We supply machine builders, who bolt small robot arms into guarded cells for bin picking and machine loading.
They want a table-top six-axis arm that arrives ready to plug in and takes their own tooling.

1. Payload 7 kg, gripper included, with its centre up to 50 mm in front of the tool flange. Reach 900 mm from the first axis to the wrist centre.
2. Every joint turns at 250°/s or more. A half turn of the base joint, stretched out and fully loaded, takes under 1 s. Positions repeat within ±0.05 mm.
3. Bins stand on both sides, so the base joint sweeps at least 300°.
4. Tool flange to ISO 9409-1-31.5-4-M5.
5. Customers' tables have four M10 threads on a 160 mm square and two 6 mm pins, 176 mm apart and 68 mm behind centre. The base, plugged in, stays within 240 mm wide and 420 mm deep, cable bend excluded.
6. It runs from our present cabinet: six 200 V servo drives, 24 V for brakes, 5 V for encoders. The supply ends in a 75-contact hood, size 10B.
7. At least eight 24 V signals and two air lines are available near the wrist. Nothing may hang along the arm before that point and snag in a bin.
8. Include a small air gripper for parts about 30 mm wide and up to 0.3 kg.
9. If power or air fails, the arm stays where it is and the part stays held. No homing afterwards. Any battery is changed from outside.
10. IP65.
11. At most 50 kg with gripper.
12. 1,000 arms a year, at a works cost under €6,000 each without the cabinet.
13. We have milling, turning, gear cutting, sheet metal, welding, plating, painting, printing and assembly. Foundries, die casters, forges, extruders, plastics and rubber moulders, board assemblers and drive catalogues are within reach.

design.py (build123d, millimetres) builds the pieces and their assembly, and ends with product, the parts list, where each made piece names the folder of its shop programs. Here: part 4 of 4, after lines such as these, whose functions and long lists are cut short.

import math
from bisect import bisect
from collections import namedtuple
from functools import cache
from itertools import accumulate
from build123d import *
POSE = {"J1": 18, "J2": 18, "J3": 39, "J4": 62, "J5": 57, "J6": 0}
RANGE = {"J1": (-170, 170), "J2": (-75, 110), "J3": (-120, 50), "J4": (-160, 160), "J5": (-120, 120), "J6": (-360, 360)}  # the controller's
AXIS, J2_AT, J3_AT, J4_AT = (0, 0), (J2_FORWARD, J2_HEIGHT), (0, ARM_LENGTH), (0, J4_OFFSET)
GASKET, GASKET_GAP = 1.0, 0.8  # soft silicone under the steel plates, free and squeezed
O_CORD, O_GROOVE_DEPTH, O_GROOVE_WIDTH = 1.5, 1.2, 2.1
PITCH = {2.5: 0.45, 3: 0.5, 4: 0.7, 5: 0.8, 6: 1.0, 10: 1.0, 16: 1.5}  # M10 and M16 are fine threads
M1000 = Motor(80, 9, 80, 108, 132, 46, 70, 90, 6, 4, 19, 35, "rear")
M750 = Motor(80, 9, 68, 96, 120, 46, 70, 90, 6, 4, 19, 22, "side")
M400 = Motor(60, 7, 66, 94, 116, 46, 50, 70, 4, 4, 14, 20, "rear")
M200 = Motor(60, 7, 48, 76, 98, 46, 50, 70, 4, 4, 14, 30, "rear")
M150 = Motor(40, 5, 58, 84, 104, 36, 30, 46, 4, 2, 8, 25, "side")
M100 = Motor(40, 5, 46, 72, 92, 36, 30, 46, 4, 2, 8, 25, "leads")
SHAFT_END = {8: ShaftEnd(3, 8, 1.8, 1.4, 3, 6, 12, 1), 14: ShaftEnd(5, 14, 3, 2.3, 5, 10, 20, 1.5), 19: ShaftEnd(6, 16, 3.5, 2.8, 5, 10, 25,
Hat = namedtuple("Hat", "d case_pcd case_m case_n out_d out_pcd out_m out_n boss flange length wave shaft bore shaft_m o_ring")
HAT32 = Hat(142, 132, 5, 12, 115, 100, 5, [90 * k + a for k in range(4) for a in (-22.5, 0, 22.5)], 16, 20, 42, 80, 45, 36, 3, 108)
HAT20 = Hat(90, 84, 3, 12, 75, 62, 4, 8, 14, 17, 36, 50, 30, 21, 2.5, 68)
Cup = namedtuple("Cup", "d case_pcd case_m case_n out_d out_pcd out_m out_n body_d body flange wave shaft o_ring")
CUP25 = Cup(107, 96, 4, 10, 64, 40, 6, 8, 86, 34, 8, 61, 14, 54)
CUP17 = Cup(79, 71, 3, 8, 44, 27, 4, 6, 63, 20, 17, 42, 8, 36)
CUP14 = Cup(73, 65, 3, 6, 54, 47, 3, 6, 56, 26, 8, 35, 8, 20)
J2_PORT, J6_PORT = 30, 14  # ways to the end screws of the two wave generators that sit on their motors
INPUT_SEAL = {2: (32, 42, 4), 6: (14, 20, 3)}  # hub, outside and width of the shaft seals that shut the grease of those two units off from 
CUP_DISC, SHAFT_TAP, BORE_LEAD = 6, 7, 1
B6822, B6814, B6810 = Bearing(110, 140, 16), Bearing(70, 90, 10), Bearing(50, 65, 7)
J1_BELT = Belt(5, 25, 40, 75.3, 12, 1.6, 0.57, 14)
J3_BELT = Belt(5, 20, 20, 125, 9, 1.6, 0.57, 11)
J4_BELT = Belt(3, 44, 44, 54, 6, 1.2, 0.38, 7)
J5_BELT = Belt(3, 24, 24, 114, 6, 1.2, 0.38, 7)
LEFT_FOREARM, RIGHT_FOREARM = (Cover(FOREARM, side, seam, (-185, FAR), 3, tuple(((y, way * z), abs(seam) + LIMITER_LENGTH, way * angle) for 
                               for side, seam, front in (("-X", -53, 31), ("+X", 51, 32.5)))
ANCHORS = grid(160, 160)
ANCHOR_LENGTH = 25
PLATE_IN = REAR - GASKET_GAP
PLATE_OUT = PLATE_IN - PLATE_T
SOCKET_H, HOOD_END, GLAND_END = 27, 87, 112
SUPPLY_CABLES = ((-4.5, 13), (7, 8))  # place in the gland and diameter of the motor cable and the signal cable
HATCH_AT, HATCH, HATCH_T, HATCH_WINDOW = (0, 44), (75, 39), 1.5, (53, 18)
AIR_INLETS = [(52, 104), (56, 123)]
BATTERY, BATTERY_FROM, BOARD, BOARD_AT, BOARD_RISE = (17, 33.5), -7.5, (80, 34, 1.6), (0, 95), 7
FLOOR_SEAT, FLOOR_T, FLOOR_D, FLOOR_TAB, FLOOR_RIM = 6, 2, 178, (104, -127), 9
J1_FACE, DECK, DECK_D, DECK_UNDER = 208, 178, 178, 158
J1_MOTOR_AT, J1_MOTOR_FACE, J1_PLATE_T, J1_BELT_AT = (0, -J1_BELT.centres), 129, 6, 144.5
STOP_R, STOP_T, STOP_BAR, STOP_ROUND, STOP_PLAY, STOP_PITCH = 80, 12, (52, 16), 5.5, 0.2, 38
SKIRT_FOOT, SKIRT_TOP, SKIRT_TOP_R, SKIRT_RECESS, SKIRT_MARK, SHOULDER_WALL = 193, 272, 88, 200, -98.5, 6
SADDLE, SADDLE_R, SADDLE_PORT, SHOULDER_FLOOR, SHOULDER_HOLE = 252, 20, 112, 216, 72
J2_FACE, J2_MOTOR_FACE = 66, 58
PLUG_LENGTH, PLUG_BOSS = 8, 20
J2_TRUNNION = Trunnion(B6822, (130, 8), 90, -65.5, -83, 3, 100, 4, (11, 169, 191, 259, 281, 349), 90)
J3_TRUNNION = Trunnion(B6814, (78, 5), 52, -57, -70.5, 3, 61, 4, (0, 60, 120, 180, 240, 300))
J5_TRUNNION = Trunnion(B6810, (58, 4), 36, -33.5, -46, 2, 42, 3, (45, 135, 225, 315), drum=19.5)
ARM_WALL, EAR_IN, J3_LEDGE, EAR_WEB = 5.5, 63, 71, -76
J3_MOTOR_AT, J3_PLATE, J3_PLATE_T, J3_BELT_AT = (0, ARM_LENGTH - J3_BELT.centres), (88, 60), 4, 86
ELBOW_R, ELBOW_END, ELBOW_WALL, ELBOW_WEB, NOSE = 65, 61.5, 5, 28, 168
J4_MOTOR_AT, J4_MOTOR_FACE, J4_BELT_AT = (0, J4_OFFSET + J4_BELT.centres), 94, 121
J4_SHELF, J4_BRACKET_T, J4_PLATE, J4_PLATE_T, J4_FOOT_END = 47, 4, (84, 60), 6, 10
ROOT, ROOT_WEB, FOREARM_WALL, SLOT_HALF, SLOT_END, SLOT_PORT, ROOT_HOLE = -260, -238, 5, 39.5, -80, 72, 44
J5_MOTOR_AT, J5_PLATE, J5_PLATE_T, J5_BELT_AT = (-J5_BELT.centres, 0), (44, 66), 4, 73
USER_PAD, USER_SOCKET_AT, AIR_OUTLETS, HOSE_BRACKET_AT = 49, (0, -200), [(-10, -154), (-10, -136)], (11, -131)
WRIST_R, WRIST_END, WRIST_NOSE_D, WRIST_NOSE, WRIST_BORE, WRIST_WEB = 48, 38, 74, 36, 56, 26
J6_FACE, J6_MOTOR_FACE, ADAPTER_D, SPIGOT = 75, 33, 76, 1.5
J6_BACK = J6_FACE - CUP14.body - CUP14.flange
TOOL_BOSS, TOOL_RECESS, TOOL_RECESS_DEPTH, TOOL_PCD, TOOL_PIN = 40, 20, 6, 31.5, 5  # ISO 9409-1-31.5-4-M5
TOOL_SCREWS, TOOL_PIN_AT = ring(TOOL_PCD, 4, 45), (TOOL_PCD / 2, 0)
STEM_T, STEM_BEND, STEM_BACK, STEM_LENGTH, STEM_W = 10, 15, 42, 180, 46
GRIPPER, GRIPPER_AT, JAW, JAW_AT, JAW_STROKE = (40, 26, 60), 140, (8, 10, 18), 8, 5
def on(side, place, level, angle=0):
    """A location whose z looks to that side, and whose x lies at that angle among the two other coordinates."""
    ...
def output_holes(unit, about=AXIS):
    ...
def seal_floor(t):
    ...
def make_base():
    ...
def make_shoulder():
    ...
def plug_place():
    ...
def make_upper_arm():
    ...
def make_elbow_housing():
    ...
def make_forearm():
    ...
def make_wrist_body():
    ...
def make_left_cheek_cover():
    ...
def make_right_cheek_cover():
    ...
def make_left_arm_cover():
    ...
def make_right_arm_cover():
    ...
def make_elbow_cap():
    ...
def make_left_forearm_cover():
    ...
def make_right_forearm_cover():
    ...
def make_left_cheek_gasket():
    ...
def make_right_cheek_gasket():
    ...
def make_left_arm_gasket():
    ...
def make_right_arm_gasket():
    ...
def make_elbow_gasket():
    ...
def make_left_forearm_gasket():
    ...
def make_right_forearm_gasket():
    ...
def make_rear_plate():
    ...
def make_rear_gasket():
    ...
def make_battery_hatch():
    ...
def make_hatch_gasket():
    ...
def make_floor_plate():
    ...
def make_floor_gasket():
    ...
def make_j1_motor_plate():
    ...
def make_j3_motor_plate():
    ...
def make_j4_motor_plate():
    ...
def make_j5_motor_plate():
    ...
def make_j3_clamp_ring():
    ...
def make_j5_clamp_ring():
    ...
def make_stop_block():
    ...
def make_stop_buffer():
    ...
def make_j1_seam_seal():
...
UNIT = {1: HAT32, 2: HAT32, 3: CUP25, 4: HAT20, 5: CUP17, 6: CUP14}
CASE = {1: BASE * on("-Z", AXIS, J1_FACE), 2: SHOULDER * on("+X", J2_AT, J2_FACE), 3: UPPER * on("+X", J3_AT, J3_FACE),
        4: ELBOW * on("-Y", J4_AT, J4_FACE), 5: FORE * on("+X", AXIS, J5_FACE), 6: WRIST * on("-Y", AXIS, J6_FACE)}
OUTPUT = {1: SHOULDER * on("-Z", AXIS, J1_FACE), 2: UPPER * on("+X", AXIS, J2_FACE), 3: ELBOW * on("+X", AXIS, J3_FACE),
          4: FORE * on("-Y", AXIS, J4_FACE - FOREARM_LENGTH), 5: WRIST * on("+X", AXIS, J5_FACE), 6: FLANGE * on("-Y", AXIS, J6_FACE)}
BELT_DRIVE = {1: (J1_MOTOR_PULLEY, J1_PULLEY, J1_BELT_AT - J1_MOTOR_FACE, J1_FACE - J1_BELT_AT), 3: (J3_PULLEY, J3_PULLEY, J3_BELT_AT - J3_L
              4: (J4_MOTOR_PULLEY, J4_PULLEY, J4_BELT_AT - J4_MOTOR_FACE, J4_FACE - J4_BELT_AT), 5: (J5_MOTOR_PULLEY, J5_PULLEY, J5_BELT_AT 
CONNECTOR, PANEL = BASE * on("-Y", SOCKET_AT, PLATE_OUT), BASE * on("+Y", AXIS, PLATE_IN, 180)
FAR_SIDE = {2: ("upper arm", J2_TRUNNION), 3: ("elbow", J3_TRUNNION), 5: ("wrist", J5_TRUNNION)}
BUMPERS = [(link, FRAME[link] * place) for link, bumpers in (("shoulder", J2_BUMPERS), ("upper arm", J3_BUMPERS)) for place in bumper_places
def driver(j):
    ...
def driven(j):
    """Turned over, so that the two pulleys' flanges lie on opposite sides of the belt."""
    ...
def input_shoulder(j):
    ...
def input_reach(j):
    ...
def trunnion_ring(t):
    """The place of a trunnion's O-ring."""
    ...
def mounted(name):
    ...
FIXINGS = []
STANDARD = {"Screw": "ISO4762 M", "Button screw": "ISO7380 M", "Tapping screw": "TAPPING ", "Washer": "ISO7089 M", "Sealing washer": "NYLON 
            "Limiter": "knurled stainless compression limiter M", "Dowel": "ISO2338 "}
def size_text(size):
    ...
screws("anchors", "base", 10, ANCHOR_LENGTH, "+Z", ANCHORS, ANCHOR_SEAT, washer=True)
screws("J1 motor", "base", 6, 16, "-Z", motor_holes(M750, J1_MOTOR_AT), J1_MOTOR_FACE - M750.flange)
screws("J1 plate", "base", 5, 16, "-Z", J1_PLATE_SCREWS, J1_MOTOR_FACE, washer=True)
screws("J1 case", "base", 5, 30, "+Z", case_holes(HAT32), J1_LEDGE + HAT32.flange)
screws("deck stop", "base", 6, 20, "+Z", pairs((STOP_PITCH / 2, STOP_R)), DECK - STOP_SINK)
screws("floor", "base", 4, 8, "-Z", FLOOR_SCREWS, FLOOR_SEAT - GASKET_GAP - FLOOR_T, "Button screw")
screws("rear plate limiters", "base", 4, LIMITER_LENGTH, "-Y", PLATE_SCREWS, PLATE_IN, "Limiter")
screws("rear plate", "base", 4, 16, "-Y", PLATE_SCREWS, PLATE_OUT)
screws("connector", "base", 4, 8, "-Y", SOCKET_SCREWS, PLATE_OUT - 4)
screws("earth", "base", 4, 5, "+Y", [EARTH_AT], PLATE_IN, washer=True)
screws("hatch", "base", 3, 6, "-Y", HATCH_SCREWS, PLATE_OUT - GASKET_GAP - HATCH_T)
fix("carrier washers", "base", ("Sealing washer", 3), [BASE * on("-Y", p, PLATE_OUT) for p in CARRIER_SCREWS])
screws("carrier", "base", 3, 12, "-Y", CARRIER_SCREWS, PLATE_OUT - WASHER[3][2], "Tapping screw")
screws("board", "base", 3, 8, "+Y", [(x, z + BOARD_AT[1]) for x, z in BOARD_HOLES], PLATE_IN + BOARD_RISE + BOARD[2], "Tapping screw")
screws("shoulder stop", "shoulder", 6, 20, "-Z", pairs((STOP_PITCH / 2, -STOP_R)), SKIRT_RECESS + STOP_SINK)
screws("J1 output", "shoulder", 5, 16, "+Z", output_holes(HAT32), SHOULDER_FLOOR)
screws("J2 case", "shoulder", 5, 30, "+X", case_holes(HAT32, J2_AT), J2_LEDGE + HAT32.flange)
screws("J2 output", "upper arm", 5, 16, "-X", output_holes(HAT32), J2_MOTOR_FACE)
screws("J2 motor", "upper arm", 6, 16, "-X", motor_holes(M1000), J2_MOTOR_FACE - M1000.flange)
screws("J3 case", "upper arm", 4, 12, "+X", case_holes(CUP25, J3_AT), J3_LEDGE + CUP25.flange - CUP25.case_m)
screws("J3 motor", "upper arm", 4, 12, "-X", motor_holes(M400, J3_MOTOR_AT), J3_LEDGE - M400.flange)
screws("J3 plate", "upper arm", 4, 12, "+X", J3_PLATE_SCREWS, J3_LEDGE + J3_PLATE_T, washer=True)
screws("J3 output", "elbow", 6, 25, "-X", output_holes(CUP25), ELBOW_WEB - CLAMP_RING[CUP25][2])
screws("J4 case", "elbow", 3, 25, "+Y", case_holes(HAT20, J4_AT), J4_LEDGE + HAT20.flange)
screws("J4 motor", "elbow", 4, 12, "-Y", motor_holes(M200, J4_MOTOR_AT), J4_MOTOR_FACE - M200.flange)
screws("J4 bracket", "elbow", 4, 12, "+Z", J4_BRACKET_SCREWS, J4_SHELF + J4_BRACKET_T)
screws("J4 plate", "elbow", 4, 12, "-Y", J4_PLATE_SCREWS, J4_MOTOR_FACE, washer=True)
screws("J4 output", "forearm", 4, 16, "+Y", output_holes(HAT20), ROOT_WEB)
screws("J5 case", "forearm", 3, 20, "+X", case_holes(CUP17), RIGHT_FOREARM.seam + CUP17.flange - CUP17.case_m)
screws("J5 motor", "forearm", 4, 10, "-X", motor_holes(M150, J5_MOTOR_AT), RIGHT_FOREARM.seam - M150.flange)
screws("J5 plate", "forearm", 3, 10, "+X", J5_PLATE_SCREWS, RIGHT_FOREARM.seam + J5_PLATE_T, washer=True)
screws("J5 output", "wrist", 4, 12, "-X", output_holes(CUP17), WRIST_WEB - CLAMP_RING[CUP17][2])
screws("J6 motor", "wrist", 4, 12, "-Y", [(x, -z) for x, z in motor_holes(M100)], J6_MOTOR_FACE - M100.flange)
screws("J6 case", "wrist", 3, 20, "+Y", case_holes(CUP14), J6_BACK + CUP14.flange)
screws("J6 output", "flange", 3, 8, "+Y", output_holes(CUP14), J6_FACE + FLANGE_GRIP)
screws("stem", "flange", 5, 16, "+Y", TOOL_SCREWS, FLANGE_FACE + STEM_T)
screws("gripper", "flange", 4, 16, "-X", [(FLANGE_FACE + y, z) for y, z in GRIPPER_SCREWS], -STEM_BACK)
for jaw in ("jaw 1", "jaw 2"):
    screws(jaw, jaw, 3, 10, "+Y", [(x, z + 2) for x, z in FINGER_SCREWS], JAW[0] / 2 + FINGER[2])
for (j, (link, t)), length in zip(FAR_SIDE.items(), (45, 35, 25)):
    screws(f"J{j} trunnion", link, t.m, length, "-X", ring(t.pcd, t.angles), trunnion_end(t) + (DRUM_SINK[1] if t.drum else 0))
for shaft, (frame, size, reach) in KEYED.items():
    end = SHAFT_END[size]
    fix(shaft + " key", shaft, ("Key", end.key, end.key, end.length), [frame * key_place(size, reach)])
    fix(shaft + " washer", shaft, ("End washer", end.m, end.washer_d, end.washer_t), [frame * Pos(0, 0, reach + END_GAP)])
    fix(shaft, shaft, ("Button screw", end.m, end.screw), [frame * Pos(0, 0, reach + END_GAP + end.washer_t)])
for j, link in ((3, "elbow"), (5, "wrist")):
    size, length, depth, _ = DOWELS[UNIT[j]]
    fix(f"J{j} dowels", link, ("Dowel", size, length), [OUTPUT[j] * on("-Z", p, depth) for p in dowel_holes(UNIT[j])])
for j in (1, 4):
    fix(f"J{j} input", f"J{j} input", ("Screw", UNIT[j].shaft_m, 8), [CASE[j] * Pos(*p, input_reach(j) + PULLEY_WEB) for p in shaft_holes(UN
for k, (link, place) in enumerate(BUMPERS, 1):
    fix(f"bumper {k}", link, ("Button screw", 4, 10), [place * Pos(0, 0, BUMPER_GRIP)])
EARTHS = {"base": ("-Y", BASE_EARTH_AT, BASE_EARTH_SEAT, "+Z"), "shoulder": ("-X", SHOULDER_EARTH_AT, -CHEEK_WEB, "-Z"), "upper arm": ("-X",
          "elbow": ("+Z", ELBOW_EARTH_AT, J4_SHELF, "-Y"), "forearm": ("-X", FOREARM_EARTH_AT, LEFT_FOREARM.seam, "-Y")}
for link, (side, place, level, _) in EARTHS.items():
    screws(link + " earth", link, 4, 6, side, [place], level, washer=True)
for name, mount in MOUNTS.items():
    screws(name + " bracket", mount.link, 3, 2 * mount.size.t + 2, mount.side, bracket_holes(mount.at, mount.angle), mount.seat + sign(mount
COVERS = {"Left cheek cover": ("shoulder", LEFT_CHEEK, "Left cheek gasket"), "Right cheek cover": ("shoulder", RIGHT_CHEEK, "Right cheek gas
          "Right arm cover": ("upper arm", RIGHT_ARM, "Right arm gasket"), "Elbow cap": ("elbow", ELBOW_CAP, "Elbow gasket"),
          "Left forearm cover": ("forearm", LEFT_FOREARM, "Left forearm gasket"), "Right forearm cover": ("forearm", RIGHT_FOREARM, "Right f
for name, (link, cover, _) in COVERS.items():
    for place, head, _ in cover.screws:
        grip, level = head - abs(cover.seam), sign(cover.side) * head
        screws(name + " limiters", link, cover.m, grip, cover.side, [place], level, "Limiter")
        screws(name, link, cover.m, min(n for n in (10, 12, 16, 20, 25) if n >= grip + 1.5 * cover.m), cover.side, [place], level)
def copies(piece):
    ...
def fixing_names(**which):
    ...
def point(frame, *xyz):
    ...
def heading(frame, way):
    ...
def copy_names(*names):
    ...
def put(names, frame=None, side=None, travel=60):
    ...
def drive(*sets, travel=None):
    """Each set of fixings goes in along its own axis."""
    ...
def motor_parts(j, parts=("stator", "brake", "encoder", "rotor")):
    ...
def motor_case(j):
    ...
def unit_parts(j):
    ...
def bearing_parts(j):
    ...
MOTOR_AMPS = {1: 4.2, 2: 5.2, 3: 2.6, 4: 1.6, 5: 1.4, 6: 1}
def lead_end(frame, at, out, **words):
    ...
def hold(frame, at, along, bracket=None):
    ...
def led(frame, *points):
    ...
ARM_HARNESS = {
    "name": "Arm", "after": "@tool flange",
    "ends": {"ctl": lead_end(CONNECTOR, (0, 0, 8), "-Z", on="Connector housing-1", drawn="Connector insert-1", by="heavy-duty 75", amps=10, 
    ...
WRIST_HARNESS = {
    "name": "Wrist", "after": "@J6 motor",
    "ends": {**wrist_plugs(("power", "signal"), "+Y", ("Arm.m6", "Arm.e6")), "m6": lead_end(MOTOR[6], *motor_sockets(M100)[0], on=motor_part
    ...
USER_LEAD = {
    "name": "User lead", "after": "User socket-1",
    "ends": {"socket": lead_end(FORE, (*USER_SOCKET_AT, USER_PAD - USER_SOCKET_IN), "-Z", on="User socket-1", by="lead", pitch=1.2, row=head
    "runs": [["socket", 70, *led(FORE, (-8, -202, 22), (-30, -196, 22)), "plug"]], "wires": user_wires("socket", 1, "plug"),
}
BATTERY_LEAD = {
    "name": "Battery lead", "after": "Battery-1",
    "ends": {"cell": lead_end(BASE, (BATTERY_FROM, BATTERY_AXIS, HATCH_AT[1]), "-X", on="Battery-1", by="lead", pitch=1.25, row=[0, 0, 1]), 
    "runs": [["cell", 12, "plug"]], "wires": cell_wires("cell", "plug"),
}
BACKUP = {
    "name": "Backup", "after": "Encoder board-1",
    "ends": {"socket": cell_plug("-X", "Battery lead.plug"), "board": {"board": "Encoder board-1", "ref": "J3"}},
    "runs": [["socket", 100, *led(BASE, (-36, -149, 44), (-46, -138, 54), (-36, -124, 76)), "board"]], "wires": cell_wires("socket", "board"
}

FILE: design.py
GRIPPER_AIR = {
    "name": "Gripper air",
    "ends": {**{f"arm{k}": lead_end(FORE, (*p, USER_PAD + UNION_OUT), "+Z", on=f"Air union-{k + 2}", by="fitting") for k, p in enumerate(AIR_OUTLETS, 1)},
             **{f"port{k}": lead_end(TOOL, (STEM_T - STEM_BACK + GRIPPER[1] / 2, y, GRIPPER_AT - 10), "-Z", on="Gripper body-1", by="fitting") for k, y in ((1, -8), (2, 8))}},
    "holds": {"post": hold(FORE, (18, -145, USER_PAD + 26), "+X", "Hose bracket-1"), "stem": hold(TOOL, (STEM_T - STEM_BACK + 4.5, 0, 55), "+Z", "Gripper stem-1")},
    "runs": [["arm1", 42, "post"], ["arm2", 42, "post"], ["stem", 78, "port1"], ["stem", 78, "port2"],
             {"via": ["post", 510, *led(FORE, (85, -125, 45), (140, -75, -35), (150, -5, -95), (110, 55, -85)), *led(TOOL, (55, 0, 10), (5, 0, 23)), "stem"], "cover": "spiral"}],  # the slack is for a turn of J6 either way
    "cables": [{"kind": "blue PU hose 4x2.5", "d": 4, "from": f"arm{k}", "to": f"port{k}"} for k in (1, 2)],
}
SUPPLY = {
    "name": "Controller cable",
    "ends": {"hood": lead_end(CONNECTOR, (0, 0, GLAND_END), "+Z", on="Connector housing-1", drawn="Cable gland-1", by="heavy-duty 75", amps=10), "cabinet": lead_end(BASE, (-112, -60, 30), (0.2, -1, 0.15), by="open")},
    "runs": [{"via": ["hood", 395, *led(BASE, (-10, -304, 133), (-46, -319, 118), (-80, -290, 90), (-86, -230, 66), (-94, -150, 46)), "cabinet"], "cover": "grey sleeve"}],
    "cables": [{"kind": "grey motor cable", "d": SUPPLY_CABLES[0][1], "from": "hood", "to": "cabinet", "amps": max(MOTOR_AMPS.values())}, {"kind": "grey screened signal cable", "d": SUPPLY_CABLES[1][1], "from": "hood", "to": "cabinet", "amps": 0.6}],
}
AIR_SUPPLY = {
    "name": "Air supply",
    "ends": {"union": lead_end(BASE, (AIR_INLETS[0][0], PLATE_OUT - UNION_OUT, AIR_INLETS[0][1]), "-Y", on="Air union-1", by="fitting"), "valve": lead_end(BASE, (-78, -125, 12), (0.2, -1, 0.3), by="open")},
    "runs": [["union", 215, *led(BASE, (35, -190, 95), (-25, -190, 58), (-66, -165, 28)), "valve"]],
    "cables": [{"kind": "blue PU hose 4x2.5", "d": 4, "from": "union", "to": "valve"}],
}
HARNESSES = [ARM_HARNESS, WRIST_HARNESS, USER_LEAD, BACKUP, BATTERY_LEAD, GRIPPER_AIR, SUPPLY, AIR_SUPPLY]

if __name__ == "__main__":
    seated = Pos(0, 0, O_GROOVE_DEPTH / 2)
    axis_bracket, tee_bracket, j3_pulley, stop_block, finger = make_axis_bracket(), make_tee_bracket(), make_j3_pulley(), make_stop_block(), make_finger()
    assembly = Compound(children=[
        BASE * make_base(),  # Base-1
        SHOULDER * make_shoulder(),  # Shoulder-1
        UPPER * make_upper_arm(),  # Upper arm-1
        ELBOW * make_elbow_housing(),  # Elbow housing-1
        FORE * make_forearm(),  # Forearm-1
        WRIST * make_wrist_body(),  # Wrist body-1
        FLANGE * on("+Y", AXIS, J6_FACE) * make_tool_flange(),  # Tool flange-1
        SHOULDER * make_left_cheek_cover(),  # Left cheek cover-1
        SHOULDER * make_right_cheek_cover(),  # Right cheek cover-1
        UPPER * make_left_arm_cover(),  # Left arm cover-1
        UPPER * make_right_arm_cover(),  # Right arm cover-1
        ELBOW * make_elbow_cap(),  # Elbow cap-1
        FORE * make_left_forearm_cover(),  # Left forearm cover-1
        FORE * make_right_forearm_cover(),  # Right forearm cover-1
        SHOULDER * make_left_cheek_gasket(),  # Left cheek gasket-1
        SHOULDER * make_right_cheek_gasket(),  # Right cheek gasket-1
        UPPER * make_left_arm_gasket(),  # Left arm gasket-1
        UPPER * make_right_arm_gasket(),  # Right arm gasket-1
        ELBOW * make_elbow_gasket(),  # Elbow gasket-1
        FORE * make_left_forearm_gasket(),  # Left forearm gasket-1
        FORE * make_right_forearm_gasket(),  # Right forearm gasket-1
        BASE * on("-Y", AXIS, PLATE_IN) * make_rear_plate(),  # Rear plate-1
        BASE * on("-Y", AXIS, PLATE_IN + GASKET) * make_rear_gasket(),  # Rear gasket-1
        BASE * on("-Y", AXIS, PLATE_OUT - GASKET_GAP) * make_battery_hatch(),  # Battery hatch-1
        BASE * on("-Y", AXIS, PLATE_OUT - GASKET_GAP + GASKET) * make_hatch_gasket(),  # Hatch gasket-1
        BASE * Pos(0, 0, FLOOR_SEAT - GASKET_GAP - FLOOR_T) * make_floor_plate(),  # Floor plate-1
        BASE * Pos(0, 0, FLOOR_SEAT - GASKET_GAP) * make_floor_gasket(),  # Floor gasket-1
        PANEL * make_board_carrier(),  # Board carrier-1
        PANEL * Pos(*BOARD_AT, BOARD_RISE) * make_encoder_board(),  # Encoder board-1
        BASE * on("+X", (BATTERY_AXIS, HATCH_AT[1]), BATTERY_FROM) * battery(),  # Battery-1
        CONNECTOR * connector_housing(),  # Connector housing-1
        CONNECTOR * connector_insert(),  # Connector insert-1
        CONNECTOR * connector_hood(),  # Connector hood-1
        *[CONNECTOR * Rot(0, 0, turn) * connector_lever() for turn in (0, 180)],  # Connector lever
        CONNECTOR * cable_gland(),  # Cable gland-1
        CONNECTOR * gland_insert(),  # Gland insert-1
        *[BASE * on("-Y", p, PLATE_OUT) * air_union() for p in AIR_INLETS],  # Air union
        *[FORE * on("+Z", p, USER_PAD) * air_union() for p in AIR_OUTLETS],  # Air union
        FORE * on("+Z", USER_SOCKET_AT, USER_PAD) * user_socket(),  # User socket-1
        SHOULDER * Pos(0, 0, SKIRT_FOOT) * make_j1_seam_seal(),  # J1 seam seal-1
        BASE * Pos(0, STOP_R, DECK) * make_stop_buffer(),  # Stop buffer-1
        SHOULDER * on("+Y", (0, SKIRT_RECESS + STOP_BAR[1]), -STOP_R - STOP_T / 2) * stop_block,  # Stop block-1
        BASE * on("-Y", (0, DECK - STOP_BAR[1]), STOP_R + STOP_T / 2) * stop_block,  # Stop block-2
        *[place * bumper() for _, place in BUMPERS],  # Bumper
        CASE[2] * Pos(0, 0, HAT32.length) * sealing_cap(J2_PORT),  # Reducer cap-1
        SHOULDER * Pos(0, 0, SADDLE) * sealing_cap(SADDLE_PORT),  # Saddle cap-1
        FORE * on("+Y", AXIS, SLOT_END) * sealing_cap(SLOT_PORT),  # Forearm cap-1
        UPPER * plug_place() * screw_plug(),  # Screw plug-1
        MOTOR[1] * stator(M750),  # 750 W stator-1
        MOTOR[1] * rotor(M750),  # 750 W rotor-1
        MOTOR[1] * brake(M750),  # 750 W brake-1
        MOTOR[1] * encoder(M750),  # 750 W encoder-1
        MOTOR[2] * stator(M1000),  # 1 kW stator-1
        MOTOR[2] * rotor(M1000),  # 1 kW rotor-1
        MOTOR[2] * brake(M1000),  # 1 kW brake-1
        MOTOR[2] * encoder(M1000),  # 1 kW encoder-1
        MOTOR[3] * stator(M400),  # 400 W stator-1
        MOTOR[3] * rotor(M400),  # 400 W rotor-1
        MOTOR[3] * brake(M400),  # 400 W brake-1
        MOTOR[3] * encoder(M400),  # 400 W encoder-1
        MOTOR[4] * stator(M200),  # 200 W stator-1
        MOTOR[4] * rotor(M200),  # 200 W rotor-1
        MOTOR[4] * brake(M200),  # 200 W brake-1
        MOTOR[4] * encoder(M200),  # 200 W encoder-1
        MOTOR[5] * stator(M150),  # 150 W stator-1
        MOTOR[5] * rotor(M150),  # 150 W rotor-1
        MOTOR[5] * brake(M150),  # 150 W brake-1
        MOTOR[5] * encoder(M150),  # 150 W encoder-1
        MOTOR[6] * stator(M100),  # Wrist motor stator-1
        MOTOR[6] * rotor(M100),  # Wrist motor rotor-1
        MOTOR[6] * brake(M100),  # Wrist motor brake-1
        MOTOR[6] * encoder(M100),  # Wrist motor encoder-1
        CASE[1] * hat_flexspline(HAT32),  # J1 flexspline-1
        OUTPUT[1] * hat_spline(HAT32),  # J1 circular spline-1
        CASE[1] * hollow_generator(HAT32, input_reach(1)),  # J1 wave generator-1
        CASE[1] * lip_seal(HAT32),  # J1 lip seal-1
        CASE[2] * hat_flexspline(HAT32, J2_PORT),  # J2 flexspline-1
        OUTPUT[2] * hat_spline(HAT32, INPUT_SEAL[2]),  # J2 circular spline-1
        OUTPUT[2] * bored_generator(HAT32, M1000, INPUT_SEAL[2], J2_MOTOR_FACE - J2_FACE, 1),  # J2 wave generator-1
        CASE[2] * lip_seal(HAT32),  # J2 lip seal-1
        OUTPUT[2] * input_seal(INPUT_SEAL[2]),  # J2 input seal-1
        OUTPUT[3] * cup_flexspline(CUP25),  # J3 flexspline-1
        CASE[3] * cup_spline(CUP25),  # J3 circular spline-1
        CASE[3] * shaft_generator(CUP25, input_shoulder(3), input_reach(3)),  # J3 wave generator-1
        CASE[3] * lip_seal(CUP25),  # J3 lip seal-1
        CASE[4] * hat_flexspline(HAT20),  # J4 flexspline-1
        OUTPUT[4] * hat_spline(HAT20),  # J4 circular spline-1
        CASE[4] * hollow_generator(HAT20, input_reach(4)),  # J4 wave generator-1
        CASE[4] * lip_seal(HAT20),  # J4 lip seal-1
        OUTPUT[5] * cup_flexspline(CUP17),  # J5 flexspline-1
        CASE[5] * cup_spline(CUP17),  # J5 circular spline-1
        CASE[5] * shaft_generator(CUP17, input_shoulder(5), input_reach(5)),  # J5 wave generator-1
        CASE[5] * lip_seal(CUP17),  # J5 lip seal-1
        OUTPUT[6] * cup_flexspline(CUP14, J6_PORT),  # J6 flexspline-1
        CASE[6] * cup_spline(CUP14, INPUT_SEAL[6]),  # J6 circular spline-1
        CASE[6] * bored_generator(CUP14, M100, INPUT_SEAL[6], J6_FACE - J6_MOTOR_FACE, -1),  # J6 wave generator-1
        CASE[6] * lip_seal(CUP14),  # J6 lip seal-1
        WRIST * on("+Y", AXIS, J6_BACK) * input_seal(INPUT_SEAL[6]),  # J6 input seal-1
        ELBOW * on("-X", AXIS, ELBOW_WEB) * make_j3_clamp_ring(),  # J3 clamp ring-1
        WRIST * on("-X", AXIS, WRIST_WEB) * make_j5_clamp_ring(),  # J5 clamp ring-1
        *[OUTPUT[j] * seated * o_ring(HAT32.o_ring) for j in (1, 2)],  # O-ring 108
        OUTPUT[3] * seated * o_ring(CUP25.o_ring),  # O-ring 54-1
        OUTPUT[4] * seated * o_ring(HAT20.o_ring),  # O-ring 68-1
        OUTPUT[5] * seated * o_ring(CUP17.o_ring),  # O-ring 36-1
        OUTPUT[6] * seated * o_ring(CUP14.o_ring),  # O-ring 20-1
        driver(1) * make_j1_motor_pulley(),  # J1 motor pulley-1
        driven(1) * make_j1_reducer_pulley(),  # J1 reducer pulley-1
        *[place * j3_pulley for place in (driver(3), driven(3))],  # J3 pulley
        driver(4) * make_j4_motor_pulley(),  # J4 motor pulley-1
        driven(4) * make_j4_reducer_pulley(),  # J4 reducer pulley-1
        driver(5) * make_j5_motor_pulley(),  # J5 motor pulley-1
        driven(5) * make_j5_reducer_pulley(),  # J5 reducer pulley-1
        BASE * on("+Z", AXIS, J1_BELT_AT, 270) * belt_loop(J1_BELT),  # J1 belt-1
        UPPER * on("+X", J3_AT, J3_BELT_AT, 270) * belt_loop(J3_BELT),  # J3 belt-1
        ELBOW * on("+Y", J4_AT, J4_BELT_AT, 90) * belt_loop(J4_BELT),  # J4 belt-1
        FORE * on("+X", AXIS, J5_BELT_AT, 180) * belt_loop(J5_BELT),  # J5 belt-1
        BASE * Pos(0, 0, J1_MOTOR_FACE) * make_j1_motor_plate(),  # J1 motor plate-1
        UPPER * on("+X", AXIS, J3_LEDGE) * make_j3_motor_plate(),  # J3 motor plate-1
        ELBOW * on("+Z", AXIS, J4_SHELF, 270) * make_j4_motor_bracket(),  # J4 motor bracket-1
        ELBOW * on("-Y", AXIS, J4_MOTOR_FACE + J4_PLATE_T) * make_j4_motor_plate(),  # J4 motor plate-1
        FORE * on("+X", AXIS, RIGHT_FOREARM.seam) * make_j5_motor_plate(),  # J5 motor plate-1
        MOTOR[6] * make_j6_motor_adapter(),  # J6 motor adapter-1
        OUTPUT[1] * make_j1_sleeve(),  # J1 sleeve-1
        OUTPUT[4] * make_j4_sleeve(),  # J4 sleeve-1
        UPPER * on("-X", AXIS, J2_TRUNNION.seat) * make_j2_trunnion(),  # J2 trunnion-1
        ELBOW * on("-X", AXIS, J3_TRUNNION.seat) * make_j3_trunnion(),  # J3 trunnion-1
        WRIST * on("-X", AXIS, J5_TRUNNION.seat) * make_j5_trunnion(),  # J5 trunnion-1
        UPPER * on("-X", AXIS, J2_TRUNNION.inner) * bearing_ring(B6822, True),  # J2 bearing outer ring-1
        UPPER * on("-X", AXIS, J2_TRUNNION.inner) * bearing_ring(B6822, False),  # J2 bearing inner ring-1
        ELBOW * on("-X", AXIS, J3_TRUNNION.inner) * bearing_ring(B6814, True),  # J3 bearing outer ring-1
        ELBOW * on("-X", AXIS, J3_TRUNNION.inner) * bearing_ring(B6814, False),  # J3 bearing inner ring-1
        WRIST * on("-X", AXIS, J5_TRUNNION.inner) * bearing_ring(B6810, True),  # J5 bearing outer ring-1
        WRIST * on("-X", AXIS, J5_TRUNNION.inner) * bearing_ring(B6810, False),  # J5 bearing inner ring-1
        UPPER * on("-X", AXIS, seal_floor(J2_TRUNNION)) * shaft_seal(J2_TRUNNION),  # J2 shaft seal-1
        ELBOW * on("-X", AXIS, seal_floor(J3_TRUNNION)) * shaft_seal(J3_TRUNNION),  # J3 shaft seal-1
        WRIST * on("-X", AXIS, seal_floor(J5_TRUNNION)) * shaft_seal(J5_TRUNNION),  # J5 shaft seal-1
        UPPER * trunnion_ring(J2_TRUNNION) * o_ring(B6822.bore - 2 * O_CORD),  # O-ring 107-1
        ELBOW * trunnion_ring(J3_TRUNNION) * o_ring(B6814.bore - 2 * O_CORD),  # O-ring 67-1
        WRIST * trunnion_ring(J5_TRUNNION) * o_ring(B6810.bore - 2 * O_CORD),  # O-ring 47-1
        mounted("base") * make_base_bracket(),  # Base bracket-1
        *[mounted(name) * axis_bracket for name in ("saddle", "barrel")],  # Axis bracket
        mounted("elbow") * make_elbow_bracket(),  # Elbow bracket-1
        mounted("root") * make_root_bracket(),  # Root bracket-1
        mounted("hose") * make_hose_bracket(),  # Hose bracket-1
        *[mounted(name) * tee_bracket for name in ("ear", "nose", "fork")],  # Tee bracket
        TOOL * make_gripper_stem(),  # Gripper stem-1
        TOOL * Pos(*TOOL_PIN_AT, -6) * dowel(TOOL_PIN, 10),  # Tool pin-1
        TOOL * Pos(STEM_T - STEM_BACK, 0, GRIPPER_AT) * gripper_body(),  # Gripper body-1
        *[place * gripper_jaw() for place in JAWS],  # Gripper jaw
        *[place * on("+Y", (0, 2), JAW[0] / 2, 180) * finger for place in JAWS],  # Finger
        *copies("Button screw M3x6"),  # Button screw M3x6
        *copies("Button screw M4x8"),  # Button screw M4x8
        *copies("Button screw M4x10"),  # Button screw M4x10
        *copies("Button screw M5x10"),  # Button screw M5x10
        *copies("Dowel 5x10"),  # Dowel 5x10
        *copies("Dowel 5x16"),  # Dowel 5x16
        *copies("End washer M3x12x1"),  # End washer M3x12x1
        *copies("End washer M5x20x1.5"),  # End washer M5x20x1.5
        *copies("End washer M5x25x2"),  # End washer M5x25x2
        *copies("Key 3x3x8"),  # Key 3x3x8
        *copies("Key 5x5x14"),  # Key 5x5x14
        *copies("Key 6x6x16"),  # Key 6x6x16
        *copies("Limiter M3x4"),  # Limiter M3x4
        *copies("Limiter M4x4"),  # Limiter M4x4
        *copies("Limiter M4x6"),  # Limiter M4x6
        *copies("Limiter M4x10"),  # Limiter M4x10
        *copies("Limiter M4x12"),  # Limiter M4x12
        *copies("Limiter M4x16"),  # Limiter M4x16
        *copies("Screw M2.5x8"),  # Screw M2.5x8
        *copies("Screw M3x6"),  # Screw M3x6
        *copies("Screw M3x8"),  # Screw M3x8
        *copies("Screw M3x10"),  # Screw M3x10
        *copies("Screw M3x20"),  # Screw M3x20
        *copies("Screw M3x25"),  # Screw M3x25
        *copies("Screw M4x5"),  # Screw M4x5
        *copies("Screw M4x6"),  # Screw M4x6
        *copies("Screw M4x8"),  # Screw M4x8
        *copies("Screw M4x10"),  # Screw M4x10
        *copies("Screw M4x12"),  # Screw M4x12
        *copies("Screw M4x16"),  # Screw M4x16
        *copies("Screw M4x20"),  # Screw M4x20
        *copies("Screw M4x25"),  # Screw M4x25
        *copies("Screw M4x35"),  # Screw M4x35
        *copies("Screw M4x45"),  # Screw M4x45
        *copies("Screw M5x16"),  # Screw M5x16
        *copies("Screw M5x30"),  # Screw M5x30
        *copies("Screw M6x16"),  # Screw M6x16
        *copies("Screw M6x20"),  # Screw M6x20
        *copies("Screw M6x25"),  # Screw M6x25
        *copies("Screw M10x25"),  # Screw M10x25
        *copies("Sealing washer M3"),  # Sealing washer M3
        *copies("Tapping screw 3x8"),  # Tapping screw 3x8
        *copies("Tapping screw 3x12"),  # Tapping screw 3x12
        *copies("Washer M3"),  # Washer M3
        *copies("Washer M4"),  # Washer M4
        *copies("Washer M5"),  # Washer M5
        *copies("Washer M10"),  # Washer M10
    ])

    def made(material, finish, *names):
        return {name: {"folder": name.lower().replace(" ", "_"), "material": material, "finish": finish} for name in names}

    def bought(name, material, finish, grams, **more):
        return {"bought": name, "material": material, "finish": finish, "grams": grams, **more}

    def thread(d, a, b, male=False):
        return {"male": male, "d": d, "pitch": PITCH[d], "from": list(a), "to": list(b)}

    def end_thread(d, reach):
        return [thread(SHAFT_END[d].m, (0, 0, reach), (0, 0, reach - end_depth(d)))]

    def servo(j, text, grams):
        m = MOTOR_TYPE[j]
        name = f"AC servo motor 200 V {text}, 6000 rpm at most, with 24 V spring brake and absolute encoder, keyed and tapped shaft {m.shaft}x{m.reach}" + " (short, to order)" * (m in (M750, M400)) + " with oil seal" * (j in INPUT_SEAL)
        looks = (("aluminium", "black paint", 0.55), ("steel", "black paint", 0.22), ("PBT", "black plastic", 0.04), ("steel", "steel", 0.19))
        parts = {part[:-2]: bought(name, material, finish, round(grams * share)) for part, (material, finish, share) in zip(motor_parts(j), looks)}
        parts[motor_parts(j)[3][:-2]]["threads"] = end_thread(m.shaft, m.reach)
        return parts

    def reducer(j, text, grams):
        u, name = UNIT[j], f"high-torque strain wave reducer unit {text}, with crossed roller bearing"
        flexspline = 0.48 if isinstance(u, Hat) else 0.38
        looks = (("steel", "blackened steel", flexspline), ("steel", "steel", 0.899 - flexspline), ("steel", "steel", 0.1), ("rubber NBR", "black rubber", 0.0011), ("rubber FKM", "black rubber", 0.0011))
        parts = {part[:-2]: bought(name, material, finish, round(grams * share, 1)) for part, (material, finish, share) in zip(unit_parts(j), looks)}
        parts[f"J{j} circular spline" if isinstance(u, Hat) else f"J{j} flexspline"]["threads"] = [thread(u.out_m, (*p, 0), (*p, output_depth(u))) for p in output_holes(u)]
        if j in BELT_DRIVE:
            reach = input_reach(j)
            parts[f"J{j} wave generator"]["threads"] = [thread(u.shaft_m, (*p, reach), (*p, reach - SHAFT_TAP)) for p in shaft_holes(u)] if isinstance(u, Hat) else end_thread(u.shaft, reach)
        return parts

    def fixing(size):
        name = STANDARD[size[0]] + size_text(size)
        if size[0] in ("Key", "End washer", "Limiter"):
            metal = "stainless steel" if size[0] == "Limiter" else "steel"
            return bought(name, metal, metal, round(hardware(*size).volume * 0.00785, 1))
        if size[0] == "Dowel":
            return {"bought": name}
        return {"bought": name, "finish": "black plastic" if size[0] == "Sealing washer" else "blackened steel"}

    def ball_bearing(j, text, grams):
        return {part[:-2]: bought(f"ball bearing {text}", "steel", "steel", grams / 2) for part in bearing_parts(j)}

    def hinge(name, on_body, moves, frame, way, **more):
        return {"name": name, "type": "hinge", "on": on_body, "moves": moves, "at": point(frame, 0, 0, 0), "axis": heading(frame, way), **more}

    def bench_motor(j):
        """A motor with its key, its plate or adapter, and its pulley."""
        steps = [put(motor_parts(j)), *drive(f"J{j} rotor key")]
        if j != 2:
            steps += [put("J6 motor adapter" if j == 6 else f"J{j} motor plate", MOTOR[j], "+Z"), *drive(f"J{j} motor")]
        if j in PULLEYS:
            steps += [put(PULLEYS[j][0], MOTOR[j], "+Z"), *end_screw(f"J{j} rotor")]
        return {"group": f"J{j} motor", "steps": steps}

    def end_screw(shaft):
        return drive(shaft + " washer", shaft, travel=30)

    def sealed_unit(j):
        return [put(unit_parts(j)), put(O_RINGS[j], OUTPUT[j], "-Z", 10)]

    def hollow_unit(j):
        return {"group": f"J{j} reducer", "steps": [*sealed_unit(j), put(PULLEYS[j][1], CASE[j], "+Z"), *drive(f"J{j} input"), put(f"J{j} sleeve", CASE[j], "-Z", 100)]}

    def far_side(j, frame):
        """The bearing is pressed on the trunnion by its inner ring, on the bench; both then slide in, the trunnion through the seal."""
        bench = [put(f"J{j} trunnion"), put(bearing_parts(j), frame, "+X"), put(PILOT_RINGS[j], frame, "+X", 10)]
        return [put(f"J{j} shaft seal", frame, "-X"), {"group": f"J{j} far side", "steps": bench}, put(f"@J{j} far side", frame, "-X"), *drive(f"J{j} trunnion")]

    def side_drive(j, frame):
        """Motor, belt and driven pulley go in from the right."""
        return [bench_motor(j), put(f"@J{j} motor", frame, "+X", 150), put(f"J{j} belt", frame, "+X"), *drive(f"J{j} input key", travel=4), put(PULLEYS[j][1], frame, "+X"), *end_screw(f"J{j} input"),
                *drive(f"J{j} plate washers", f"J{j} plate", travel=50)]

    def side_unit(j, frame):
        dowels, clamp = (drive(f"J{j} dowels"), [put(f"J{j} clamp ring", frame, "-X", 200)]) if isinstance(UNIT[j], Cup) else ([], [])
        return [{"group": f"J{j} reducer", "steps": sealed_unit(j) + dowels}, put(f"@J{j} reducer", frame, "+X", 80), *drive(f"J{j} case"), *clamp, *drive(f"J{j} output", travel=200)]

    def fit_cover(name):
        """Its limiters are pressed in warm, on the bench."""
        link, cover, gasket = COVERS[name]
        return [put(gasket, FRAME[link], cover.side), {"group": name, "steps": [put(name), *drive(name + " limiters", travel=70)]}, put("@" + name, FRAME[link], cover.side), *drive(name, travel=70)]

    def lowered(name, back):
        """Into the elbow from above, and then forward."""
        return {"put": copy_names(name), "path": [[length * v for v in heading(ELBOW, way)] for way, length in (("-Y", back), ("+Z", 130))]}

    def bumper_names(link):
        return [f"Bumper-{k}" for k, (carrier, _) in enumerate(BUMPERS, 1) if carrier == link]

    def fit_bumpers(link):
        return [step for k, (carrier, place) in enumerate(BUMPERS, 1) if carrier == link for step in (put(f"Bumper-{k}", place, "+Z", 30), *drive(f"bumper {k}"))]

    LINKS = ["base", "shoulder", "upper arm", "elbow", "forearm", "wrist", "flange"]
    CARRIER = {1: "base", 2: "upper arm", 3: "upper arm", 4: "elbow", 5: "forearm", 6: "wrist"}
    PULLEYS = {1: ("J1 motor pulley-1", "J1 reducer pulley-1"), 3: ("J3 pulley-1", "J3 pulley-2"), 4: ("J4 motor pulley-1", "J4 reducer pulley-1"), 5: ("J5 motor pulley-1", "J5 reducer pulley-1")}
    O_RINGS = {1: "O-ring 108-1", 2: "O-ring 108-2", 3: "O-ring 54-1", 4: "O-ring 68-1", 5: "O-ring 36-1", 6: "O-ring 20-1"}
    PRESSED = {"J3 dowels": "J3 flexspline", "J5 dowels": "J5 flexspline", "rear plate limiters": "Base", **{name + " limiters": name for name in COVERS}}
    PILOT_RINGS = {2: "O-ring 107-1", 3: "O-ring 67-1", 5: "O-ring 47-1"}
    # The reducer's ratio; rated and peak torque (the motor's, times belt and ratio, at 70 %, or 55 % in the hollow units of J1 and J4, and within the reducer's mean and repeated limits); degrees a second
    # The wave generators reach 3750 rpm at J1, 4800 at J2 and 5600 at J3; greased units of size 32 bear 4800, of size 25, 5600. J4 and J5 hold 7 kg level up to 220 from the wrist's centre
    GEARING = {1: (50, 105, 280, 450), 2: (-100, 222, 430, 288), 3: (-80, 71, 170, 420), 4: (50, 17, 38, 458), 5: (-50, 16.8, 44, 720), 6: (-50, 7, 20, 720)}
    CONNECTOR_SET = "heavy-duty connector set 10B, high-density insert 75 DDD, 75 crimp contacts 250 V 10 A and leading earth, with levers, high hood and M32 gland with two-hole insert 13 + 8"
    GRIPPER_UNIT = "pneumatic parallel gripper, 20 mm cylinder, single acting, shut by its spring with 33 N, opened 10 mm at 5 bar"
    MEMBERS = {
        "base": ["Base"],
        "shoulder": ["Shoulder", "J1 circular spline", O_RINGS[1], "J1 sleeve", "J1 seam seal", "Stop block", "Saddle cap", "J2 flexspline", "J2 lip seal", "Reducer cap", "J2 bearing outer ring", "J2 shaft seal", "Axis bracket-1",
                     *bumper_names("shoulder")],
        "upper arm": ["Upper arm", "J2 circular spline", "J2 input seal", O_RINGS[2], *motor_case(2), "J2 trunnion", "J2 bearing inner ring", "Axis bracket-2", "Screw plug", "J3 circular spline", "J3 lip seal", *motor_case(3),
                      "J3 motor plate", "J3 belt", "J3 bearing outer ring", "J3 shaft seal", "Tee bracket-1", PILOT_RINGS[2], *bumper_names("upper arm")],
        "elbow": ["Elbow housing", "J3 flexspline", "J3 clamp ring", O_RINGS[3], "J3 trunnion", "J3 bearing inner ring", "Elbow bracket-1", "J4 flexspline", "J4 lip seal", *motor_case(4), "J4 motor bracket", "J4 motor plate",
                  "J4 belt", "Tee bracket-2", PILOT_RINGS[3]],
        "forearm": ["Forearm", "J4 circular spline", O_RINGS[4], "J4 sleeve", "Root bracket", "Hose bracket", "Forearm cap", "User socket", "Air union-3", "Air union-4", "J5 circular spline", "J5 lip seal", *motor_case(5),
                    "J5 motor plate", "J5 belt", "J5 bearing outer ring", "J5 shaft seal", "Tee bracket-3"],
        "wrist": ["Wrist body", "J5 flexspline", "J5 clamp ring", O_RINGS[5], "J5 trunnion", "J5 bearing inner ring", PILOT_RINGS[5], "J6 circular spline", "J6 lip seal", "J6 input seal",
                  *motor_case(6), "J6 motor adapter"],
        "flange": ["Tool flange", "J6 flexspline", O_RINGS[6], "Tool pin", "Gripper stem", "Gripper body"],
        "jaw 1": ["Gripper jaw-1", "Finger-1"], "jaw 2": ["Gripper jaw-2", "Finger-2"],
        **{f"J{j} rotor": [motor_parts(j)[3], PULLEYS[j][0] if j in PULLEYS else f"J{j} wave generator"] for j in MOTOR},
        **{f"J{j} input": [f"J{j} wave generator", PULLEYS[j][1]] for j in PULLEYS},
    }
    for name, (link, _, gasket) in COVERS.items():
        MEMBERS[link] += [name, gasket]

    def pose(*angles, grip=0):
        return {**{name: angle - POSE[name] for name, angle in zip(POSE, angles)}, "jaw 1": grip, "jaw 2": grip}

    product = {
        "name": "Six-axis robot arm, 7 kg, 900 mm",
        "yearly": 1000,
        "pieces": {
            **made("aluminium A356", "white paint", "Base", "Shoulder", "Upper arm", "Elbow housing", "Forearm", "Wrist body"),  # heat treated to T6 before milling
            **made("ABS V0", "white plastic", *COVERS),
            **made("foam", "#d8d8dc rubber", *(gasket for _, _, gasket in COVERS.values())),
            **made("silicone", "#d8d8dc rubber", "Rear gasket", "Hatch gasket", "Floor gasket"),
            **made("mild steel S235", "#857c48 zinc steel", "Rear plate"),
            **made("steel DC01", "#857c48 zinc steel", "Battery hatch", "Floor plate"),
            **made("mild steel S235", "zinc steel", "J1 motor plate", "J3 motor plate", "J4 motor bracket", "J4 motor plate", "J5 motor plate", "Base bracket", "Axis bracket", "Elbow bracket", "Root bracket", "Hose bracket", "Tee bracket"),
            **made("structural steel S355", "zinc steel", "J3 clamp ring", "J5 clamp ring"),
            **made("rubber NBR", "black rubber", "J1 seam seal"),
            **made("wear steel 450 HB", "blackened steel", "Stop block"),
            **made("TPU", "#d9a020 plastic", "Stop buffer"),
            **made("aluminium 6061-T6", "aluminium", "J1 motor pulley", "J1 reducer pulley", "J3 pulley", "J4 motor pulley", "J4 reducer pulley", "J5 motor pulley", "J5 reducer pulley", "J6 motor adapter", "J2 trunnion", "J3 trunnion", "J5 trunnion"),
            **made("acetal (POM)", "white plastic", "J1 sleeve", "J4 sleeve"),
            **made("stainless steel 303", "stainless steel", "Tool flange"),
            **made("aluminium 5052-H32", "aluminium", "Gripper stem"),
            **made("stainless steel 304", "stainless steel", "Finger"),
            **made("ABS V0", "black plastic", "Board carrier"),
            **made("FR4", "green plastic", "Encoder board"),
            **servo(1, "750 W 2.4 Nm", 2900), **servo(2, "1 kW 3.18 Nm", 3300), **servo(3, "400 W 1.27 Nm", 1700),
            **servo(4, "200 W 0.64 Nm", 1500), **servo(5, "150 W 0.48 Nm", 970), **servo(6, "100 W 0.32 Nm, flying leads", 850),
            **reducer(1, "hat 32, 50:1, hollow shaft", 3600), **reducer(2, "hat 32, 100:1, keyed bore, sealed input", 3100), **reducer(3, "cup 25, 80:1, keyed input shaft", 1500),
            **reducer(4, "hat 20, 50:1, hollow shaft", 1200), **reducer(5, "cup 17, 50:1, keyed input shaft", 760), **reducer(6, "cup 14, 50:1, keyed bore, sealed input", 560),
            **ball_bearing(2, "6822-2RS 110x140x16", 500), **ball_bearing(3, "6814-2RS 70x90x10", 134), **ball_bearing(5, "6810-2RS 50x65x7", 52),
            **{f"J{j} belt": bought(f"timing belt HTD {belt_length(b)}-{b.pitch}M-{b.width}", "rubber CR", "black rubber", grams) for j, b, grams in ((1, J1_BELT, 16), (3, J3_BELT, 13), (4, J4_BELT, 4), (5, J5_BELT, 5))},
            **{f"O-ring {bore:g}": {"bought": f"ORING {bore:g}x{O_CORD}"} for bore in (*(u.o_ring for u in UNIT.values()), *(t.bearing.bore - 2 * O_CORD for _, t in FAR_SIDE.values()))},
            **{f"J{j} shaft seal": bought(f"radial shaft seal {t.bearing.bore}x{t.seal[0]}x{t.seal[1]}", "rubber NBR", "black rubber", grams) for (j, (_, t)), grams in zip(FAR_SIDE.items(), (30, 6, 4))},
            **{piece: fixing(size) for piece, size in {f.piece: f.size for f in FIXINGS}.items()},
            f"Screw M10x{ANCHOR_LENGTH}": {"bought": f"ISO4762 M10x{ANCHOR_LENGTH}", "finish": "blackened steel", "hosted": True},  # into the table
            "Tool pin": {"bought": "ISO2338 5x10"},
            "Bumper": bought("polyurethane bumper 20x8, 90 Shore A, with steel washer", "TPU", "#e6e6e8 rubber", 3),
            "Reducer cap": bought("sealing end cap 30x6", "rubber NBR", "black rubber", 5),
            "Saddle cap": bought("sealing end cap 112x6", "rubber NBR", "#e6e6e8 rubber", 60),  # the caps are ribbed rubber over a steel shell
            "Forearm cap": bought("sealing end cap 72x6", "rubber NBR", "#e6e6e8 rubber", 28),
            "Screw plug": bought("screw plug DIN 908 M10x1", "steel", "zinc steel", 7, threads=[thread(10, (0, 0, 0), (0, 0, -PLUG_LENGTH), True)]),
            "Air union": bought("push-in bulkhead union for 4 mm tube outside and 3 mm inside, M10x1", "brass", "chrome", 9, threads=[thread(10, (0, 0, 0), (0, 0, -UNION_IN), True)]),
            "User socket": bought("M12 panel socket, 12 pins, 30 V 1.5 A, M16x1.5, with flying leads", "brass", "chrome", 20, threads=[thread(16, (0, 0, 0), (0, 0, -USER_SOCKET_IN), True)]),
            "Battery": bought("primary encoder battery ER17330 3.6 V 1.7 Ah with lead", "steel", "#6a3fa0 plastic", 14),
            "Connector housing": bought(CONNECTOR_SET, "aluminium", "#77777a paint", 90),
            "Connector insert": bought(CONNECTOR_SET, "PC", "light grey plastic", 70),
            "Connector hood": bought(CONNECTOR_SET, "aluminium", "#77777a paint", 150),
            "Connector lever": bought(CONNECTOR_SET, "steel", "dark grey paint", 20),
            "Cable gland": bought(CONNECTOR_SET, "brass", "chrome", 90),
            "Gland insert": bought(CONNECTOR_SET, "rubber NBR", "black rubber", 6),
            "Gripper body": bought(GRIPPER_UNIT, "aluminium", "aluminium", 200, threads=[thread(4, (0, y, z - GRIPPER_AT), (10, y, z - GRIPPER_AT)) for z, y in GRIPPER_SCREWS]),
            "Gripper jaw": bought(GRIPPER_UNIT, "steel", "steel", 18, threads=[thread(3, (0, JAW[0] / 2, z + 2), (0, -JAW[0] / 2, z + 2)) for _, z in FINGER_SCREWS]),
        },
        "bodies": {name: copy_names(*members) + fixing_names(body=name) for name, members in MEMBERS.items()},
        "joins": [*([*copy_names(a, b), "press"] for a, b in (
            ("J2 shaft seal", "Shoulder"), ("J3 shaft seal", "Upper arm"), ("J5 shaft seal", "Forearm"), *((f"J{j} bearing inner ring", f"J{j} trunnion") for j in FAR_SIDE),
            ("Tool pin", "Tool flange"), ("Saddle cap", "Shoulder"), ("Forearm cap", "Forearm"), ("Reducer cap", "J2 flexspline"), ("J1 seam seal", "Shoulder"))),
            *([copy, host + "-1", "press"] for name, host in PRESSED.items() for copy in fixing_names(set=name)),
            ["Stop buffer-1", "Stop block-2", "glue"],
            *([*copy_names(gasket, MEMBERS[link][0]), "glue"] for link, _, gasket in COVERS.values())],
        "joints": [
            *(hinge(name, a, b, FRAME[b], way, range=[end - POSE[name] for end in RANGE[name]]) for name, a, b, way in zip(POSE, LINKS, LINKS[1:], ("+Z", "-X", "-X", "+Y", "-X", "+Y"))),
            *(hinge(f"J{j} input", CARRIER[j], f"J{j} input", CASE[j], "-Z" if isinstance(UNIT[j], Hat) else "+Z") for j in PULLEYS),
            *(hinge(f"J{j} rotor", CARRIER[j], f"J{j} rotor", MOTOR[j], "+Z") for j in MOTOR),
            *({"name": jaw, "type": "slide", "on": "flange", "moves": jaw, "at": point(FRAME[jaw], 0, 0, -8), "axis": heading(FRAME[jaw], "+Y"), "range": [0, JAW_STROKE]} for jaw in ("jaw 1", "jaw 2")),
        ],
        "stops": [{"joint": f"jaw {k}", "at": end, "between": [f"Gripper jaw-{k}", "Gripper body-1"]} for k in (1, 2) for end in (0, JAW_STROKE)],
        "couples": [
            *({"follows": f"J{j} input" if j in PULLEYS else f"J{j} rotor", "drive": f"J{j}", "ratio": GEARING[j][0] * (-1 if j in (2, 3, 5) else 1),
               "between": [f"J{j} wave generator-1", f"J{j} circular spline-1" if j in (1, 4) else f"J{j} flexspline-1"], "unit": True} for j in MOTOR),
            *({"follows": f"J{j} rotor", "drive": f"J{j} input", "between": list(PULLEYS[j]), "belt": f"J{j} belt-1"} for j in PULLEYS),
        ],
        "drives": [
            *({"joint": f"J{j}", "by": motor_parts(j, ("stator", "rotor")), "rated": rated, "peak": peak, "speed": speed, "brake": True} for j, (_, rated, peak, speed) in GEARING.items()),
            *({"joint": f"jaw {k}", "by": ["Gripper body-1", f"Gripper jaw-{k}"], "rated": 33, "peak": 33, "speed": 50} for k in (1, 2)),  # one piston moves both jaws together
        ],
        "tools": [{"on": "Tool flange-1", "at": point(TOOL, 0, 0, 0), "payload_kg": 7}],
        "harnesses": HARNESSES,
        "order": [
            put("Base"),
            hollow_unit(1), put("@J1 reducer", BASE, "+Z", 90), *drive("J1 case"),
            put("J1 belt", BASE, "-Z", 180), bench_motor(1), put("@J1 motor", BASE, "-Z", 180), *drive("J1 plate washers", "J1 plate"),  # a hand in the rear opening leads the slack belt over the pulley
            put("Stop block-2", BASE, "+Z"), *drive("deck stop"), put("Stop buffer", BASE, "+Z"), put("Base bracket", BASE, "-Z", 80), *drive("base bracket"),
            {"group": "shoulder", "steps": [put("Shoulder"), put("Stop block", SHOULDER, "-Z"), *drive("shoulder stop"), put("J1 seam seal", SHOULDER, "-Z"), *fit_bumpers("shoulder")]},
            put("@shoulder", SHOULDER, "+Z"), *drive("J1 output", travel=230),
            put("Saddle cap", SHOULDER, "+Z", 200), put("Axis bracket-1", SHOULDER, "-X"), *drive("saddle bracket"),
            put("Upper arm", UPPER, "+Z", 200), *side_unit(2, UPPER), bench_motor(2), put("@J2 motor", UPPER, "-X", 210), *drive("J2 motor"), *end_screw("J2 rotor"), put("Reducer cap", UPPER, "+X"),
            *far_side(2, UPPER), put("Axis bracket-2", UPPER, "-X", 80), *drive("barrel bracket"), put("Screw plug", UPPER * plug_place(), "+Z", 20), *fit_bumpers("upper arm"),
            put("Elbow housing", UPPER, "+Z", 220), *side_unit(3, UPPER), *far_side(3, UPPER), put("Elbow bracket", UPPER, "-X", 130), *drive("elbow bracket", travel=130),
            *side_drive(3, UPPER), put("Tee bracket-1", UPPER, "-X"), *drive("ear bracket"),
            hollow_unit(4), put("@J4 reducer", ELBOW, "+Y", 80), *drive("J4 case"), lowered("J4 belt", 14),
            {"group": "J4 bracket", "steps": [put("J4 motor bracket"), put("Tee bracket-2", ELBOW, "-Z"), *drive("nose bracket")]}, put("@J4 bracket", ELBOW, "+Z", 130), *drive("J4 bracket", travel=85),
            bench_motor(4), lowered("@J4 motor", 12), *drive("J4 plate washers", "J4 plate"),
            {"group": "forearm", "steps": [put("Forearm"), put("Root bracket", FORE, "+Y", 320), *drive("root bracket"), put(["User socket", "Air union-3", "Air union-4", "Hose bracket"], FORE, "+Z", 30), *drive("hose bracket")]},
            put("@forearm", FORE, "+Y", 30), *drive("J4 output"), put("Forearm cap", FORE, "+Y", 150),
            put("Wrist body", FORE, "+Y", 130), *side_unit(5, FORE), *far_side(5, FORE), *side_drive(5, FORE), put("Tee bracket-3", FORE, "-X"), *drive("fork bracket"),
            bench_motor(6), put("@J6 motor", WRIST, "+Y", 120),
            {"group": "J6 reducer", "steps": sealed_unit(6)}, put("@J6 reducer", WRIST, "+Y"), *drive("J6 case"), *end_screw("J6 rotor"),
            {"group": "tool flange", "steps": [put("Tool flange"), put("Tool pin", TOOL, "+Z")]}, put("@tool flange", WRIST, "+Y"), *drive("J6 output"),  # the pin is pressed in on the bench, with the flange on an anvil
            *(step for link in EARTHS for step in drive(link + " earth washers", link + " earth", travel=60)),  # through the rings of the harness, which now lies in the arm
            {"group": "rear plate", "steps": [put("Rear plate"), put(["Connector housing", "Connector insert"], BASE, "-Y"), *drive("connector"), put(["Air union-1", "Air union-2"], BASE, "-Y"),
                                              put("Board carrier", BASE, "+Y"), *drive("carrier washers", "carrier"), put("Encoder board", BASE, "+Y"), *drive("board", "earth washers", "earth"), put("Battery", BASE, "-Y")]},
            *drive("rear plate limiters"), put("Rear gasket", BASE, "-Y"), put("@rear plate", BASE, "-Y"), *drive("rear plate"),
            put("Hatch gasket", BASE, "-Y"), put("Battery hatch", BASE, "-Y"), *drive("hatch"),
            put("Floor gasket", BASE, "-Z"), put("Floor plate", BASE, "-Z"), *drive("floor"),
            *(step for name in COVERS for step in fit_cover(name)),
            *({"put": [name], "path": [[0, 0, 33], [x, y, 0]]} for kind in ("anchors washers", "anchors") for name, (x, y) in zip(fixing_names(set=kind), ANCHORS)),
            put(["Connector hood", "Cable gland", "Gland insert", "Connector lever-1", "Connector lever-2"], BASE, "-Y"),  # the levers come with the housing and are swung shut here
            put("Gripper stem", TOOL, "+Z"), *drive("stem"), put(["Gripper body", "Gripper jaw-1", "Gripper jaw-2"], TOOL, "+Z"), *drive("gripper"),
            put("Finger-1", JAWS[0], "+Y"), put("Finger-2", JAWS[1], "+Y"), *drive("jaw 1", "jaw 2"),
        ],
        "show": [{"move": pose(75, 25, 5, 0, 60, 0, grip=JAW_STROKE), "seconds": 1.2}, {"move": pose(75, 38, 20, 0, 32, 0, grip=JAW_STROKE), "seconds": 0.7}, {"move": pose(75, 38, 20, 0, 32, 0), "seconds": 0.3},
                 {"move": pose(75, 5, -5, 0, 90, 0), "seconds": 0.7}, {"move": pose(-100, 30, -25, 0, 85, 180), "seconds": 1.4}, {"move": pose(-100, 50, -8, 0, 48, 180), "seconds": 0.7},
                 {"move": pose(-100, 50, -8, 0, 48, 180, grip=JAW_STROKE), "seconds": 0.3}, {"move": pose(-60, 10, -10, 30, 70, 90), "seconds": 0.7}, {"move": pose(*POSE.values()), "seconds": 1}],
        "stands": False,
        "part_of": "guarded robot cell, on whose table it is bolted",
        "mounted": ["Base-1", *fixing_names(set="anchors")],
        "spec": {"grams": 42900, "ip": 65, "mates": [["Tool flange-1", "PCD 31.5"], ["Base-1", "holes 160"]]},
    }
